**Background**

A supplier of door hardware needs a double euro profile lock cylinder with a key, for the mortise locks of house doors. Householders and locksmiths fit it as a replacement, using the M5 screw that comes with the lock. The outer end faces rain and dust.

**Goals**

- One key works the bolt from either end, through whole turns in both directions.
- Without a key, neither end turns and the cam is held. The key can leave only with the cam in its rest position.
- At least 1,000 different keys. One wrong cut must stop the lock from turning.
- The key slides in with less than 15 N.
- It works at 1.5 N m on the key and takes 2.5 N m without harm, following EN 1303. Life is 25,000 cycles.
- With the key out and the screw removed, the cam must still stop the cylinder from being pushed out of the lock. It should stand at least 2 mm outside the web's side.

**Constraints**

- The profile follows DIN 18252: at most 33 mm high, 17 mm across the barrel and 10 mm across the web, after any finish.
- The body is 60 mm long, in equal halves. Nothing but the key may stand more than 3 mm beyond either end.
- The M5 thread runs crosswise at mid-length, 19 mm below the barrel's axis.
- The cam sweeps a radius of at most 15 mm and meets the lock's bolt work over at least 7 mm of width.
- No seals, and no upkeep beyond a dry lubricant. Special resistance to drilling or snapping is not asked for.
- Volume is 200,000 a year, from a light metalworking shop. Its saw can't hold stock shorter than four times its height, and its lathe has no parts catcher.

## Design

**What the door asks of the cylinder**

The lock case fixes the outside, so the freedom lies within a 17 mm barrel, a 10 mm web and 30 mm of length per end. Three cases govern:

- 2.5 N m passing from key to cam;
- a wrong key being forced;
- a cylinder with no key in it, whose cam must still be held.

**Fitting the locking into the profile**

1. **Spring-loaded pin stacks, in the web.** Above the plug the barrel wall is only 1.95 mm thick, with no room for a pin and spring. Below it, 18 mm lies between the plug's surface and the underside of the web. That holds a 5.5 mm driver, a spring standing at 9.2 mm and a 3 mm closure sunk by 0.25 mm.

2. **Five stacks a side, 4 mm apart.** Pins are 2.9 mm across in 3 mm chambers. Five key pin lengths, 5.1 to 7.5 mm in 0.6 mm steps, give 2,309 codes if neighbours differ by three steps at most. Four stacks give only 497. A sixth chamber would break into the cam's gap.

3. **The three-step rule comes from the key.** Its cuts have roots 1.2 mm wide, rounded at the corners, and 35° slopes. Between two roots the slopes can cover 2.8 × tan 35° = 1.96 mm. Three steps take 1.8 mm; four would take 2.4 mm and cut into the neighbour's root.

4. **Stacks that lock at rest.** Without a key, the springs lift the pin tips to 1.9 mm above the axis. Drivers then enter the plug by 0.88 to 3.28 mm. Even at the deepest, 2.2 mm of driver stays in the housing.

**Driving one cam from two ends**

5. **Two plugs, not one through plug.** The drivers at the keyless end would lock a through plug. Each end therefore has its own plug, and a coupling between them picks the one that drives.

6. **A coupling in two halves.** A one-piece slider would tie the turning plug to the locked one. Two sintered halves, each a 6.4 mm hub with two wings, turn separately on a brass rivet. The key pushes the near half into the cam's web and the far half out of it. The far wings clear the web by 0.7 mm, or about 0.2 mm with all play against them.

7. **No coupling spring.** The web is 2.4 mm thick and the wings stay 1.1 to 1.3 mm apart. Wherever the coupling is shaken to, at least one half is in the web, so a keyless cam is always held by a locked plug.

8. **Cam.** It is 8.4 mm wide and sweeps 14.9 mm. The housing's gap is 10 mm wide and reaches 15.2 mm below the axis. The lug sits at 28° from straight down. About 3° of backlash lets it sag to 25°, where it still stands some 3.7 mm outside the web.

**Keeping plug and key where they belong**

9. **Plug.** It is free-cutting brass, 12.95 mm across in a 13 mm bore. A 14.3 mm flange stops it going in. A 0.6 mm clip between cam and barrel stops it coming out, with 0.15 mm of float in all.

10. **Keyway narrower than a driver.** The slot's open edge is 2.5 mm wide. At half a turn it passes over the 2.9 mm drivers, and they can't drop in.

11. **Key.** It is 2.3 mm nickel silver, with a blade 28.8 mm long. The lower edge of its nose is 2.2 mm above the axis, so it enters over the resting pins. The nose lands on the coupling's hub, outside the rivet's pocket.

12. **Springs.** Stainless wire of 0.25 mm, 12 coils, 2.55 mm mean diameter: 70,000 × 0.25⁴ / (8 × 2.55³ × 12) = 0.17 N/mm. From 14 mm free, that gives 0.3 N at the highest lift and 0.8 N with the key home. An uncut blade would leave 4.7 mm, still clear of solid.

**Making it at 200,000 a year**

- **Housing:** drawn brass profile, sawn, bored, drilled, milled, polished and nickel plated. Its section is about 377 mm², against 556 mm² for a rectangular bar that would need milling all round. The saw's limit means 132 mm sticks, each parted on the lathe into two blanks. The profile turns off balance, so parting is slow, and a padded chute catches the blank. Whether the lathe keeps up with the yearly volume is still to be worked out.
- **Plugs:** turned from bar, slotted and drilled, then broached. The keyway must keep one section right through.
- **Key:** blanked from strip, then grooved and coded on the mill. Grooves run out before the bow.
- **Cam and coupling halves:** pressed powder, sintered, blackened and oiled. There are no undercuts along the axis.
- **Rivet:** cold headed, with a hollow tail to roll over.
- **Clips:** stamped from soft steel, plated, and squeezed shut in place.
- **Pins, drivers and closures:** turned from brass rod, with simple profiles.
- **Springs:** coiled from wire, one size for all ten places.
- **Bought in:** stock and dry PTFE lubricant. The M5 screw comes with the lock.

**Putting it together**

1. Cut the key and pick two equal sets of key pins.
2. Rivet the coupling halves boss to boss, check that they turn, and slide them into the cam.
3. Lower cam and coupling into the housing's gap. The coupling is 8.8 mm long, the gap 10 mm.
4. Lubricate the plugs and push them in, slots over the wings.
5. Squeeze a clip into each plug's groove.
6. Insert the key. With the web upward, load key pins, drivers and springs.
7. Try the key, press in the closures, and test from both ends.

**Check against the brief**

| Target | Verdict |
|---|---|
| Profile 33 × 17 × 10 mm | Met: 32.9 × 16.9 × 9.9 mm |
| Length 60 mm, ends at most 3 mm proud | Met: 60 mm, plug face 2.1 mm proud with float |
| M5 at mid-length, 19 mm down | Met |
| Cam sweep at most 15 mm | Met: 14.9 mm, 15.0 mm with all play one way, so the cam's tolerance must lie wholly below 14.9 mm |
| Cam width at least 7 mm | Met: 8.0 mm between edge chamfers |
| Either end works, whole turns | Met: with the key pushed fully home, the idle half's wings stay about 0.2 mm clear of the web at worst |
| No key: ends locked, cam held | Met by geometry, with a few degrees of backlash; forcing the cam is to be tested |
| Key leaves only at rest position | Met: the bore holds the pins in the cuts until the chambers line up |
| Cam at least 2 mm outside the web | Met: about 3.7 mm after sag |
| 1,000 keys | Met: 2,309 |
| One wrong cut stops it | Met by geometry; forcing is to be tested |
| Key in below 15 N | To be tested; estimated at 10 N at most with lubricant |
| 1.5 N m to work | To be tested |
| 2.5 N m without harm | To be tested; the key is the weak link, estimated to hold 2.7 N m |
| 25,000 cycles, weather | To be tested |
| No seals, dry lubricant only | No seals are used; whether dry PTFE is upkeep enough must be shown by the life test |

On torque, each wing takes 2,500 / (2 × 3.85) = 325 N. Spread evenly over the shortest contacts, with all play taken up, that is about 137 MPa on the plug's slot (1.25 × 1.9 mm) and 155 MPa on the cam's web (1.1 × 1.9 mm). The lug's neck bends at 168 × 6.5 / (8.4 × 4² / 6) = 49 MPa. The key is the weak link. A plain blade would see (3 + 1.8 × 2.3 / 9.87) × 2,500 / (9.87 × 2.3²) = 164 MPa in shear, but the grooves leave only 1.2 mm of thickness, and the metal there is expected to yield locally at 2.5 N m. That leaves a little lasting twist, but the blade gives way only once its whole section yields. Count the plain back, 2.1 mm high, in full, the grooved 7.0 mm as 1.2 mm thick throughout, and nothing of the lower edge, which a deep first cut takes away. That leaves (2.1 × 2.3² + 7.0 × 1.2²) / 2 − (2.3³ + 1.2³) / 12 = 9.4 mm³, and at some 290 MPa of shear yield for hard nickel silver it holds 2.7 N m. The margin is thin and the strip's strength assumed, so cut keys must still be twisted at 2.5 N m. If they no longer slide freely afterwards, the grooves must be made shallower.

Other trade-offs:

- A cut one step too shallow leaves only 0.26 mm of the key pin's full diameter across the joint. At 1.5 N m that is 1,500 / (6.46 × 0.26 × 2.9) = 308 MPa, close to brass's yield, so forcing may bruise it. This stays open: if the plug gets past a bruised pin, the lead at the pin's crown must be shortened.
- A key left home at one end keeps the coupling over, so a second key can't go fully home at the other.
- Only 1.3 mm of brass lies above the M5 hole, and the drivers are plain brass. Both suit standard security only.
- The keyway's ribs stop at least 0.19 mm short of its centre plane, which spares the key but leaves a straight way in for a thin tool.
- If the keyless coupling is shaken to mid-position, each half reaches only 0.55 mm into the cam's web, and 0.4 mm of that is chamfer.
- The clips are set, not sprung, so they can't be reused.

design.py (build123d, millimetres) builds the pieces and their assembly, and ends with product, the parts list, where each made piece names the folder of its shop programs. Its other words: bodies: what moves as one, the first standing still; joins: how the copies of a body hold; joints: a tree, each at 0 in the pose drawn; after: joints that move first; stops: copies that meet at the end of a range; followers: pushed along until they touch; springs: their two ends; order: each copy with the way it comes from, and how far; show: about six seconds of the product at work; stands: false if it is held, hung or bolted down; mounted: what a wall, door or bench holds; set: formed after fitting; comes_out: pulls right out; pushed: stays until it is moved on; part_of: the larger machine; yearly: how many are made in a year; spec: the ratings, loads, sizes and flows of such a product; turn: leaves its place by turning.

FILE: design.py
"""Double euro profile cylinder, 30/30, five pins a side, with its key home in the near plug."""
from math import cos, radians, sin, sqrt, tan

from build123d import *


# Housing: euro profile and M5 fixing thread to DIN 18252
UNDER = 0.1  # the standard's sizes are the largest that the plated profile may have
HEIGHT, BARREL_D, WEB, LENGTH = 33 - UNDER, 17 - UNDER, 10 - UNDER, 60
AXIS_Z = HEIGHT - BARREL_D / 2
NECK_R, HOUSING_EDGE = 0.5, 0.3
GAP, GAP_DROP = 10, 15.2
SCREW_D, SCREW_DROP, SCREW_SINK_D = 5, 19, 5.6
SEAT_D = 14.5
BORE_D, SEAT_H = 13, 1.5

# Plugs: the far one is the same as the near one
FLANGE_D, FACE_D, PROUD = 14.3, 10.5, 2
LEAD_D, LEAD_X, LEAD_ANGLE = 6.5, 0.5, 90  # the funnel is centred on the ridge of the key's nose
FACE_Y = LENGTH / 2 + PROUD
PLUG_D, PLUG_END, PLUG_EDGE = BORE_D - 0.05, 1.5, 0.2  # the inner end stands PLUG_END from the middle
PLUG_L, SHEAR_R = FACE_Y - PLUG_END, PLUG_D / 2
PLUG_FLOAT = 0.15  # between flange and clip; the chambers are in line at its middle
FLANGE_Y = PROUD + SEAT_H - PLUG_FLOAT / 2
RECESS_H, RECESS_LEAD, KEYWAY_FLOOR, PLAY = 4.3, 0.3, -3.7, 0.1

# Pin tumblers
CODE = (2, 4, 6, 3, 5)  # neighbours differ by three steps at most
FIRST_PIN, PITCH = 6.5, 4
STATIONS = [FIRST_PIN + i * PITCH for i in range(len(CODE))]
CHAMBER_D, CHAMBER_SINK_D, CHAMBER_END, DRILL_ANGLE = 3, 3.6, 2.1, 118
PIN_D, PIN_BASE_L, STEP = 2.9, 3.9, 0.6
TIP_R, TIP_ANGLE, CROWN_R, PIN_LEAD, PIN_LEAD_L = 1.2, 100, 5, 0.1, 0.3
DRIVER_L, PIN_EDGE = 5.5, 0.1
CLOSURE_D, CLOSURE_L, CLOSURE_SUNK = CHAMBER_D + 0.04, 3, 0.25  # pressed into the reamed chamber
CLOSURE_LEAD, CLOSURE_LEAD_L = 0.12, 0.4
SPRING_D, WIRE_D, COILS, SPRING_FREE = 2.8, 0.25, 12, 14
SPRING_SEAT = CLOSURE_SUNK + CLOSURE_L
SPRING_L = AXIS_Z - SHEAR_R - DRIVER_L - SPRING_SEAT
PIN_L = {n: PIN_BASE_L + n * STEP for n in CODE}
ROOT = {n: PIN_L[n] - SHEAR_R for n in CODE}  # height of each cut above the plug's axis
TIP_REST = CHAMBER_END - TIP_R * (1 / sin(radians(DRILL_ANGLE / 2)) - 1)
LIFT = {n: TIP_REST - ROOT[n] for n in CODE}  # how far each driver enters a plug that has no key

# Cam: within the 15 mm sweep of DIN 18252
CAM_D, CAM_W, SWEEP_R, LUG_ANGLE = 16.8, 8.4, 14.9, 28  # the lug sags by the coupling's backlash, to 25 degrees
LUG_NECK_W, LUG_HEAD_W, LUG_TIP_W = 4, 5.4, 6
LUG_NECK_R, LUG_HEAD_R, LUG_ROUND = 9.2, 10.4, 0.8
CAM_EDGE, CAM_LAND = 0.2, 0.15  # the chamfer ends in a land, for the punch's rim
CAM_BORE_D, CAM_WEB = 13.1, 2.4

CLIP_D, CLIP_T = 16.6, 0.6
CLIP_GROOVE_D, CLIP_GROOVE_W = 11.4, 0.7
CLIP_BORE_D, CLIP_ARC = CLIP_GROOVE_D + 0.1, 260
CLIP_GROOVE_Y = FACE_Y - GAP / 2 + PLUG_FLOAT / 2 + CLIP_T - CLIP_GROOVE_W

# Coupling: two halves riveted loosely together, their wings closer than the cam's web is thick
HUB_D, WING_W, WING_SPAN, WING_ROUND, WING_LEAD, HALF_L = 6.4, 3, 10.6, 0.5, 0.4, 3.8
BOSS_D, BOSS_H, POCKET_D, POCKET_H, POCKET_DRAFT = 5, 0.55, 3.3, 0.8, 10
SPINDLE_D, HEAD_D, HEAD_H, TAIL_H, HOLLOW_D, HOLLOW_H = 2, 2.8, 0.5, 0.3, 1.4, 0.5
HALF_Y = PLAY / 2 + BOSS_H + HALF_L / 2  # from the middle of the coupling to that of each half
TAIL_Z = POCKET_H - HALF_Y - HALF_L / 2  # the pin's tail lies on the floor of one pocket
HEAD_Z = PLAY - TAIL_Z  # and its head stands clear of the other
THROW = 1.3  # with a key home, the coupling stands this far past the middle

# Key of hard-rolled strip, from its shoulder
KEY_T, KEY_EDGE, BOW_Y = 2.3, 0.4, 1
SHOULDER_W, SHOULDER_L, NECK_W, NECK_START, NECK_END = 12, 2.5, 11, 5, 8.5
BOW_W, BOW_FRONT, BOW_BACK, BOW_END, BOW_R, BLEND_R = 27, 11, 26, 29, 1.5, 4
RING_W, RING_FRONT, RING_BACK, RING_END, RING_R = 9, 20.5, 25.3, 26.3, 1.1
GROOVES = [(1, 3.2, 1.1, 5.5), (1, 1.7, 1.1, 5.5), (1, -1.6, 1.1, 4.5),  # side, height, depth, run-out
           (-1, 0, 0.6, 2.5)]
BLADE_L = FACE_Y + THROW - HALF_Y - HALF_L / 2 - PLAY
SPINE, BLADE_EDGE, BLADE_ROOT_R = sqrt(SHEAR_R**2 - (KEY_T / 2)**2), -3.5, 0.3
NOSE_Z = (GROOVES[0][1] + GROOVES[1][1]) / 2  # the point lies on the ridge between the upper grooves
NOSE_W, NOSE_L = 0.5, 5  # it passes over the pins and under the clip
CUT_SLOPE, CUT_FLAT, CUT_R = 35, 1.2, 1.1

ON_FLOOR = (Align.CENTER, Align.CENTER, Align.MIN)


def euro_profile(over=0):
    """The standard outline about the plug's axis, or one that stands over it all round."""
    with BuildSketch() as profile:
        Circle(BARREL_D / 2 + over)
        with Locations((0, -AXIS_Z / 2)):
            SlotOverall(AXIS_Z + 2 * over, WEB + 2 * over, rotation=90)
        fillet(profile.vertices().filter_by_position(Axis.Y, -AXIS_Z / 2, -WEB / 2), NECK_R - over)
    return profile.sketch


def make_housing():
    with BuildPart() as housing:
        with BuildSketch(Plane.XZ):
            add(euro_profile())
        extrude(amount=LENGTH / 2, both=True)
        chamfer(housing.faces().filter_by(Plane.XZ).edges(), HOUSING_EDGE)
        Box(2 * BARREL_D, GAP, 2 * GAP_DROP, mode=Mode.SUBTRACT)
        with Locations(Plane.XZ.offset(LENGTH / 2), Plane.ZX.offset(LENGTH / 2)):
            CounterBoreHole(BORE_D / 2, SEAT_D / 2, SEAT_H, depth=LENGTH / 2)
        with Locations([Plane((0, end * (FACE_Y - y), -AXIS_Z), z_dir=(0, 0, -1)) for end in (-1, 1) for y in STATIONS]):
            CounterSinkHole(CHAMBER_D / 2, CHAMBER_SINK_D / 2, depth=AXIS_Z, counter_sink_angle=90)
        with Locations([Plane((side * WEB / 2, 0, -SCREW_DROP), z_dir=(side, 0, 0)) for side in (-1, 1)]):
            CounterSinkHole(SCREW_D / 2, SCREW_SINK_D / 2, depth=WEB / 2, counter_sink_angle=90)
    return housing.part


def groove_section(side, height, depth, play=0):
    """A 90 degree groove of the blade, or with play the keyway's rib that runs in it."""
    apex = side * (KEY_T / 2 - depth + play * sqrt(2))
    with BuildSketch() as vee:
        with Locations(Location((apex, height), 90 - side * 90)):
            Polygon((0, 0), (KEY_T, -KEY_T), (KEY_T, KEY_T), align=None)
    return vee.sketch


def keyway():
    with BuildSketch() as slot:
        with Locations((0, KEYWAY_FLOOR)):
            Rectangle(KEY_T + 2 * PLAY, BARREL_D / 2 - KEYWAY_FLOOR, align=(Align.CENTER, Align.MIN))
        for side, height, depth, _ in GROOVES:
            add(groove_section(side, height, depth, PLAY), mode=Mode.SUBTRACT)
    return slot.sketch


def make_plug():
    """Along +y from its face, keyway up."""
    groove_r, mouth_r = CLIP_GROOVE_D / 2, HUB_D / 2 + PLAY + RECESS_LEAD
    point = CHAMBER_D / 2 / tan(radians(DRILL_ANGLE / 2))
    with BuildPart() as plug:
        with BuildSketch():
            Polygon((0, 0), (FACE_D / 2, 0), (FLANGE_D / 2, PROUD), (FLANGE_D / 2, FLANGE_Y), (SHEAR_R, FLANGE_Y),
                    (SHEAR_R, PLUG_L - PLUG_EDGE), (SHEAR_R - PLUG_EDGE, PLUG_L), (mouth_r, PLUG_L), (0, PLUG_L - mouth_r), align=None)
            with Locations((groove_r, CLIP_GROOVE_Y)):
                Rectangle(SHEAR_R, CLIP_GROOVE_W, align=Align.MIN, mode=Mode.SUBTRACT)
        revolve(axis=Axis.Y)
        with BuildSketch(Plane.XZ.offset(-PLUG_L)):  # recess and slot for the coupling
            Circle(HUB_D / 2 + PLAY)
            Rectangle(WING_W + 2 * PLAY, BARREL_D)
        extrude(amount=RECESS_H, mode=Mode.SUBTRACT)
        with Locations([(0, y, CHAMBER_END - point) for y in STATIONS]):
            Cylinder(CHAMBER_D / 2, PLUG_D, align=(Align.CENTER, Align.CENTER, Align.MAX), mode=Mode.SUBTRACT)
            Cone(CHAMBER_D / 2, 0, point, align=ON_FLOOR, mode=Mode.SUBTRACT)
        with Locations(Plane((LEAD_X, 0, NOSE_Z), z_dir=(0, 1, 0))):  # funnel for the key's nose
            Cone(LEAD_D / 2, 0, LEAD_D / 2 / tan(radians(LEAD_ANGLE / 2)), align=ON_FLOOR, mode=Mode.SUBTRACT)
        with BuildSketch(Plane.XZ):
            add(keyway())
        extrude(amount=-PLUG_L, mode=Mode.SUBTRACT)
    return plug.part


def blade_corners(stock=0):
    """The uncut blade, anticlockwise: x, y and corner radius; stock lies on its back and nose."""
    nose, spine = BLADE_L + stock, SPINE + stock
    low, high = NOSE_Z - NOSE_W / 2, NOSE_Z + NOSE_W / 2
    ramp = (low - BLADE_EDGE) / tan(radians(CUT_SLOPE))
    return [(0, BLADE_EDGE, BLADE_ROOT_R), (nose - ramp, BLADE_EDGE, 0), (nose, low, 0), (nose, high, 0),
            (nose - NOSE_L, spine, 0), (0, spine, 0)]


def key_corners(stock=0):
    bow = [(0, SHOULDER_W, 0), (SHOULDER_L, SHOULDER_W, BLEND_R), (NECK_START, NECK_W, BLEND_R),
           (NECK_END, NECK_W, BOW_R), (BOW_FRONT, BOW_W, BOW_R), (BOW_BACK, BOW_W, BOW_R)]
    return [*[(-x, BOW_Y + w / 2, r) for x, w, r in bow], (-BOW_END, BOW_Y, BLEND_R),
            *[(-x, BOW_Y - w / 2, r) for x, w, r in reversed(bow)], *blade_corners(stock)]


def ring_corners():
    top, bottom = BOW_Y + RING_W / 2, BOW_Y - RING_W / 2
    return [(-RING_FRONT, bottom, RING_R), (-RING_FRONT, top, RING_R), (-RING_BACK, top, RING_R),
            (-RING_END, BOW_Y, RING_W), (-RING_BACK, bottom, RING_R)]


def cut_corners(x, n):
    """The notch for key pin n at x along the blade."""
    below = BLADE_EDGE - STEP
    mouth = CUT_FLAT / 2 + (ROOT[n] - below) / tan(radians(CUT_SLOPE))
    return [(x + mouth, below, 0), (x + CUT_FLAT / 2, ROOT[n], CUT_R), (x - CUT_FLAT / 2, ROOT[n], CUT_R), (x - mouth, below, 0)]


def rounded(corners):
    with BuildSketch() as shape:
        Polygon(*[(x, y) for x, y, _ in corners], align=None)
        for x, y, radius in corners:
            if radius:
                fillet(shape.vertices().sort_by_distance((x, y, 0))[0], radius)
    return shape.sketch


def make_key():
    """Lying flat, the blade along +x from the shoulder, y = 0 on the plug's axis."""
    with BuildPart() as key:
        with BuildSketch():
            add(rounded(key_corners()))
            add(rounded(ring_corners()), mode=Mode.SUBTRACT)
        extrude(amount=KEY_T / 2, both=True)
        chamfer(key.faces().filter_by(Plane.XY).edges().filter_by_position(Axis.X, -BOW_END, -KEY_EDGE), KEY_EDGE)
        with BuildSketch():
            for x, n in zip(STATIONS, CODE):
                add(rounded(cut_corners(x, n)))
        extrude(amount=KEY_T, both=True, mode=Mode.SUBTRACT)
        for side, height, depth, run_out in GROOVES:
            with BuildSketch(Plane.ZY) as vee:
                add(groove_section(side, height, depth))
            extrude(vee.sketch, BLADE_L, dir=(1, 0, 0), mode=Mode.SUBTRACT)
            extrude(vee.sketch, NECK_END, dir=(-run_out, 0, side * depth), mode=Mode.SUBTRACT)
    return key.part


def winged(play=0):
    """The coupling's outline, or with play the opening that it drives."""
    with BuildSketch() as outline:
        Circle(HUB_D / 2 + play)
        RectangleRounded(WING_W + 2 * play, WING_SPAN + 2 * play, WING_ROUND + play)
    return outline.sketch


def cam_outline():
    flank = [(LUG_NECK_W / 2, 0), (LUG_NECK_W / 2, -LUG_NECK_R), (LUG_HEAD_W / 2, -LUG_HEAD_R), (LUG_TIP_W / 2, -SWEEP_R)]
    with BuildSketch() as outline:
        Polygon(*reversed(flank), *[(-x, y) for x, y in flank], align=None)
        Circle(SWEEP_R, mode=Mode.INTERSECT)
        Circle(CAM_D / 2)
        fillet([v for v in outline.vertices() if v.Y < -CAM_D / 4 and abs(v.X) > 1], LUG_ROUND)
    return outline.sketch.rotate(Axis.Z, LUG_ANGLE)


def make_cam():
    with BuildPart() as cam:
        with BuildSketch():
            add(cam_outline())
            offset(amount=-CAM_LAND)
        extrude(amount=CAM_W / 2, both=True)
        chamfer(cam.faces().filter_by(Plane.XY).edges(), CAM_EDGE)
        extrude(cam_outline(), CAM_W / 2 - CAM_EDGE, both=True)
        with BuildSketch(Plane.XY.offset(CAM_WEB / 2), Plane.YX.offset(CAM_WEB / 2)):
            Circle(CAM_BORE_D / 2)
        extrude(amount=CAM_W, mode=Mode.SUBTRACT)
        extrude(winged(PLAY), CAM_WEB, both=True, mode=Mode.SUBTRACT)
    return cam.part


def make_coupling_half():
    """Its lead-in finds the cam's opening despite the backlash; its boss bears on the other half, so that one turns while the other stands."""
    with BuildPart() as half:
        extrude(winged(), HALF_L / 2, both=True)
        chamfer(half.faces().sort_by(Axis.Z)[0].edges(), WING_LEAD)
        with BuildSketch():
            Circle(BOSS_D / 2)
        extrude(amount=-HALF_L / 2 - BOSS_H)
        with BuildSketch(Plane.XY.offset(HALF_L / 2)):  # pocket for the pin's head or tail
            Circle(POCKET_D / 2)
        extrude(amount=-POCKET_H, taper=POCKET_DRAFT, mode=Mode.SUBTRACT)
        Hole((SPINDLE_D + PLAY) / 2)
    return half.part


def make_coupling_pin():
    """A semi-tubular rivet as set: the hollow tail is rolled over to a stop, and the solid shank doesn't swell."""
    with BuildPart() as pin:
        with Locations((0, 0, TAIL_Z)):
            Cylinder(SPINDLE_D / 2, HEAD_Z - TAIL_Z, align=ON_FLOOR)
        with Locations((0, 0, HEAD_Z)):
            Cylinder(HEAD_D / 2, HEAD_H, align=ON_FLOOR)
        with Locations((0, 0, TAIL_Z - TAIL_H)):
            Cylinder(HEAD_D / 2, TAIL_H, align=ON_FLOOR)
            Cylinder(HOLLOW_D / 2, HOLLOW_H, align=ON_FLOOR, mode=Mode.SUBTRACT)
    return pin.part


def make_clip():
    """As squeezed shut in the plug's groove, open toward -y."""
    with BuildPart() as clip:
        with BuildSketch(Plane.YZ.rotated((0, 0, -CLIP_ARC / 2))):
            with Locations((CLIP_BORE_D / 2, 0)):
                Rectangle((CLIP_D - CLIP_BORE_D) / 2, CLIP_T, align=(Align.MIN, Align.CENTER))
        revolve(revolution_arc=CLIP_ARC)
    return clip.part


def key_pin_section(n):
    """Half section: a crown that clears the bore, a lead that finds the housing's chamber, and a blunt tip that the key doesn't cock."""
    r, length, cone = PIN_D / 2, PIN_L[n], radians(TIP_ANGLE / 2)
    crown = CROWN_R - sqrt(CROWN_R**2 - (r - PIN_LEAD)**2)
    blend, blend_z = TIP_R * cos(cone), length - TIP_R * (1 - sin(cone))
    with BuildSketch() as section:
        with BuildLine():
            RadiusArc((0, 0), (r - PIN_LEAD, crown), -CROWN_R)
            Polyline((r - PIN_LEAD, crown), (r, crown + PIN_LEAD_L), (r, blend_z - (r - blend) / tan(cone)), (blend, blend_z))
            RadiusArc((blend, blend_z), (0, length), -TIP_R)
            Line((0, length), (0, 0))
        make_face()
    return section.sketch


def make_key_pin(n):
    with BuildPart() as pin:
        with BuildSketch(Plane.XZ):
            add(key_pin_section(n))
        revolve()
    return pin.part


def make_driver():
    with BuildPart() as driver:
        Cylinder(PIN_D / 2, DRIVER_L, align=ON_FLOOR)
        chamfer(driver.edges().filter_by(GeomType.CIRCLE), PIN_EDGE)
    return driver.part


def make_closure():
    """It has a lead-in at both ends, and goes in either way up."""
    with BuildPart() as closure:
        Cylinder(CLOSURE_D / 2, CLOSURE_L, align=ON_FLOOR)
        chamfer(closure.edges().filter_by(GeomType.CIRCLE), CLOSURE_LEAD_L, CLOSURE_LEAD, reference=closure.faces().filter_by(GeomType.CYLINDER)[0])
    return closure.part


def make_spring(lift=0):
    """All ten springs are alike; those of the far side stand longer by their driver's lift."""
    with BuildPart() as spring:
        Cylinder(SPRING_D / 2, SPRING_L + lift, align=ON_FLOOR)
        Hole(SPRING_D / 2 - WIRE_D)
    return spring.part


NEAR = {n: y - FACE_Y for n, y in zip(CODE, STATIONS)}  # chambers along y; the far ones mirror them
SHEAR_Z, DRIVER_Z = AXIS_Z - SHEAR_R, SPRING_SEAT + SPRING_L
CLIP_Y = FACE_Y - CLIP_GROOVE_Y - CLIP_GROOVE_W / 2


def on_axis(y):
    return Location((0, y, AXIS_Z), (90, 0, 0))


def both_sides(n, z):
    """The places of a piece of stack n: on the key in the near half, risen in the far half."""
    return Location((0, NEAR[n], z)), Location((0, -NEAR[n], z + LIFT[n]))


if __name__ == "__main__":
    plug, clip, half = make_plug(), make_clip(), make_coupling_half()
    driver, spring, closure = make_driver(), make_spring(), make_closure()
    assembly = Compound(children=[
        Location((0, 0, AXIS_Z)) * make_housing(),  # Housing-1
        Location((0, -FACE_Y, AXIS_Z)) * plug,  # Plug-1
        Location((0, FACE_Y, AXIS_Z), (0, 0, 180)) * plug,  # Plug-2
        Location((0, -FACE_Y, AXIS_Z), (90, 90, 0)) * make_key(),  # Key-1
        on_axis(0) * make_cam(),  # Cam-1
        *[on_axis(y) * clip for y in (-CLIP_Y, CLIP_Y)],  # Clip
        on_axis(THROW - HALF_Y) * half,  # Coupling half-1
        on_axis(THROW + HALF_Y) * Rot(Y=180) * half,  # Coupling half-2
        on_axis(THROW) * make_coupling_pin(),  # Coupling pin-1
        *[place * make_key_pin(2) for place in both_sides(2, SHEAR_Z)],  # Key pin 2
        *[place * make_key_pin(3) for place in both_sides(3, SHEAR_Z)],  # Key pin 3
        *[place * make_key_pin(4) for place in both_sides(4, SHEAR_Z)],  # Key pin 4
        *[place * make_key_pin(5) for place in both_sides(5, SHEAR_Z)],  # Key pin 5
        *[place * make_key_pin(6) for place in both_sides(6, SHEAR_Z)],  # Key pin 6
        *[both_sides(n, DRIVER_Z)[end] * driver for end in (0, 1) for n in CODE],  # Driver
        *[Location((0, NEAR[n], SPRING_SEAT)) * spring for n in CODE],  # Spring
        Location((0, -NEAR[2], SPRING_SEAT)) * make_spring(LIFT[2]),  # Far spring 2-1
        Location((0, -NEAR[3], SPRING_SEAT)) * make_spring(LIFT[3]),  # Far spring 3-1
        Location((0, -NEAR[4], SPRING_SEAT)) * make_spring(LIFT[4]),  # Far spring 4-1
        Location((0, -NEAR[5], SPRING_SEAT)) * make_spring(LIFT[5]),  # Far spring 5-1
        Location((0, -NEAR[6], SPRING_SEAT)) * make_spring(LIFT[6]),  # Far spring 6-1
        *[Location((0, end * NEAR[n], CLOSURE_SUNK)) * closure for end in (1, -1) for n in CODE],  # Closure
    ])

UP, DOWN, INWARD, OUTWARD = [0, 0, 1], [0, 0, -1], [0, 1, 0], [0, -1, 0]
ON_AXIS = {"at": [0, 0, AXIS_Z], "axis": INWARD}
KEY_OUT = -BLADE_L - 2
FLOAT = PLUG_END + RECESS_H - HALF_Y - HALF_L / 2  # the recesses stop the coupling this far from the middle
SHIFT = [-FLOAT - THROW, FLOAT - THROW]
STACKS, FAR_STACKS = list(enumerate(CODE, 1)), list(enumerate(CODE, len(CODE) + 1))
TEN = [i for i, _ in STACKS + FAR_STACKS]
FAR_KEY = {"key": KEY_OUT, **{f"key pin {i}": -LIFT[n] for i, n in FAR_STACKS}, "coupling": -2 * THROW}  # what the key sets when it is in the far plug
OVER_GAP = GAP / 2 - THROW - HALF_Y - HALF_L / 2 - PLAY / 2  # so far aside, cam and coupling pass between the barrels

product = {
    "name": "Double euro profile cylinder 30/30 with key",
    "yearly": 200000,

    "pieces": {
        "Housing": {"folder": "housing", "material": "brass C360", "finish": "nickel"},
        "Plug": {"folder": "plug", "material": "brass C360", "finish": "nickel"},
        "Key": {"folder": "key", "material": "nickel silver", "finish": "nickel silver"},
        "Cam": {"folder": "cam", "material": "sintered steel", "finish": "blackened steel"},
        "Clip": {"folder": "clip", "material": "steel DC01", "finish": "zinc steel", "set": True},
        "Coupling half": {"folder": "coupling_half", "material": "sintered steel", "finish": "blackened steel"},
        "Coupling pin": {"folder": "coupling_pin", "material": "brass C260", "finish": "brass", "set": True},
        **{f"Key pin {n}": {"folder": f"key_pin_{n}", "material": "brass C360", "finish": "brass"} for n in CODE},
        "Driver": {"folder": "driver", "material": "brass C360", "finish": "brass"},
        "Spring": {"folder": "spring", "material": "stainless steel 304", "finish": "stainless steel"},
        # One and the same spring, named once for each length at which it stands
        **{f"Far spring {n}": {"folder": f"far_spring_{n}", "material": "stainless steel 304", "finish": "stainless steel"} for n in CODE},
        "Closure": {"folder": "closure", "material": "brass C360", "finish": "brass"},
    },
    # The clips can turn in their grooves, and are counted with their plugs
    "bodies": {
        "housing": ["Housing-1"],
        "plug": ["Plug-1", "Clip-1"],
        "far plug": ["Plug-2", "Clip-2"],
        "key": ["Key-1"],
        "cam": ["Cam-1"],
        "near half": ["Coupling half-1"],
        "far half": ["Coupling half-2", "Coupling pin-1"],
        **{f"key pin {i}": [f"Key pin {n}-1"] for i, n in STACKS},
        **{f"key pin {i}": [f"Key pin {n}-2"] for i, n in FAR_STACKS},
        **{f"driver {i}": [f"Driver-{i}"] for i in TEN},
    },
    "joins": [["Coupling pin-1", "Coupling half-2", "stake"], *[[f"Closure-{i}", "Housing-1", "press"] for i in TEN]],
    "joints": [
        {"name": "turn", "type": "hinge", "on": "housing", "moves": "plug", **ON_AXIS},
        {"name": "key", "type": "slide", "on": "plug", "moves": "key", **ON_AXIS, "range": [KEY_OUT, 0], "comes_out": True},
        {"name": "cam", "type": "hinge", "on": "housing", "moves": "cam", **ON_AXIS},
        {"name": "far plug", "type": "hinge", "on": "housing", "moves": "far plug", **ON_AXIS, "after": FAR_KEY},
        {"name": "coupling", "type": "slide", "on": "far plug", "moves": "far half", **ON_AXIS, "range": SHIFT, "after": {"key": KEY_OUT}},
        {"name": "near half", "type": "hinge", "on": "far half", "moves": "near half", **ON_AXIS},
        # From the edge of an uncut blade up to the end of the plug's chamber
        *[{"name": name, "type": "slide", "on": on, "moves": name, "at": [0, NEAR[n], SHEAR_Z], "axis": UP, "range": [BLADE_EDGE - ROOT[n], LIFT[n]]}
          for i, n in STACKS for name, on in ((f"key pin {i}", "plug"), (f"driver {i}", "housing"))],
        *[{"name": name, "type": "slide", "on": on, "moves": name, "at": [0, -NEAR[n], SHEAR_Z], "axis": UP, "range": [BLADE_EDGE - TIP_REST, 0]}
          for i, n in FAR_STACKS for name, on in ((f"key pin {i}", "far plug"), (f"driver {i}", "housing"))],
    ],
    "stops": [{"joint": "key", "at": 0, "between": ["Key-1", "Plug-1"]},
              *[{"joint": f"key pin {i}", "at": 0, "between": [f"Key pin {n}-2", "Plug-2"]} for i, n in FAR_STACKS]],
    "followers": [
        {"joint": "near half", "between": ["Coupling half-1", "Plug-1"], "pushed": True},
        {"joint": "cam", "between": ["Cam-1", "Coupling half-1", "Coupling half-2"], "pushed": True},
        *[{"joint": f"key pin {i}", "between": [f"Key pin {n}-1", "Key-1", "Plug-1"], "toward": 1} for i, n in STACKS],
        # At half a turn the back of the key carries the drivers too
        *[{"joint": f"driver {i}", "between": [f"Driver-{i}", f"Key pin {n}-1", "Plug-1"], "toward": 1} for i, n in STACKS],
        *[{"joint": f"driver {i}", "between": [f"Driver-{i}", f"Key pin {n}-2", "Plug-2"], "toward": 1} for i, n in FAR_STACKS],
    ],
    "springs": [
        *[{"copy": f"Spring-{i}", "from": ["housing", [0, NEAR[n], SPRING_SEAT]], "to": [f"driver {i}", [0, NEAR[n], DRIVER_Z]]} for i, n in STACKS],
        *[{"copy": f"Far spring {n}-1", "from": ["housing", [0, -NEAR[n], SPRING_SEAT]], "to": [f"driver {i}", [0, -NEAR[n], DRIVER_Z + LIFT[n]]]} for i, n in FAR_STACKS],
    ],
    "order": [
        {"group": "drive", "steps": [{"put": ["Coupling half-2"]},
                                     *[{"put": [name], "from": OUTWARD, "travel": 15} for name in ("Coupling half-1", "Coupling pin-1", "Cam-1")]]},
        {"put": ["Housing-1"]},
        {"put": ["@drive"], "path": [[0, OVER_GAP, 0], [0, 0, 30]]},
        # Plugs, keyways and pins get a dry PTFE lubricant
        {"put": ["Plug-2"], "from": INWARD, "travel": 35},
        {"put": ["Plug-1"], "from": OUTWARD, "travel": 35},
        {"put": ["Clip-1", "Clip-2"], "from": UP, "travel": 20},
        {"put": ["Key-1"], "from": OUTWARD, "travel": 35},
        {"put": [f"Key pin {n}-{end}" for n in CODE for end in (1, 2)], "from": DOWN, "travel": 30},
        {"put": [f"Driver-{i}" for i in TEN], "from": DOWN, "travel": 25},
        {"put": [name for i, n in STACKS for name in (f"Spring-{i}", f"Far spring {n}-1")], "from": DOWN, "travel": 20},
        {"put": [f"Closure-{i}" for i in TEN], "from": DOWN, "travel": 6},
    ],
    "show": [{"move": {"key": KEY_OUT}, "seconds": 1.5}, {"move": {"key": 0}, "seconds": 1.5}, {"move": {"turn": -360}, "seconds": 3}],
    "stands": False, "mounted": ["Housing-1"], "part_of": "mortise door lock",
    "spec": {"mates": [["Housing-1", "M5"]],
             "work": [{"drive": plug, "by": "hand", "out": "cam", "travel": 360, "newtons": 1500} for plug in ("turn", "far plug")],  # N mm to work, EN 1303
             "loads": [{"joint": "turn", "newton_metres": 2.5}], "grams": 180},  # proof torque, EN 1303
}
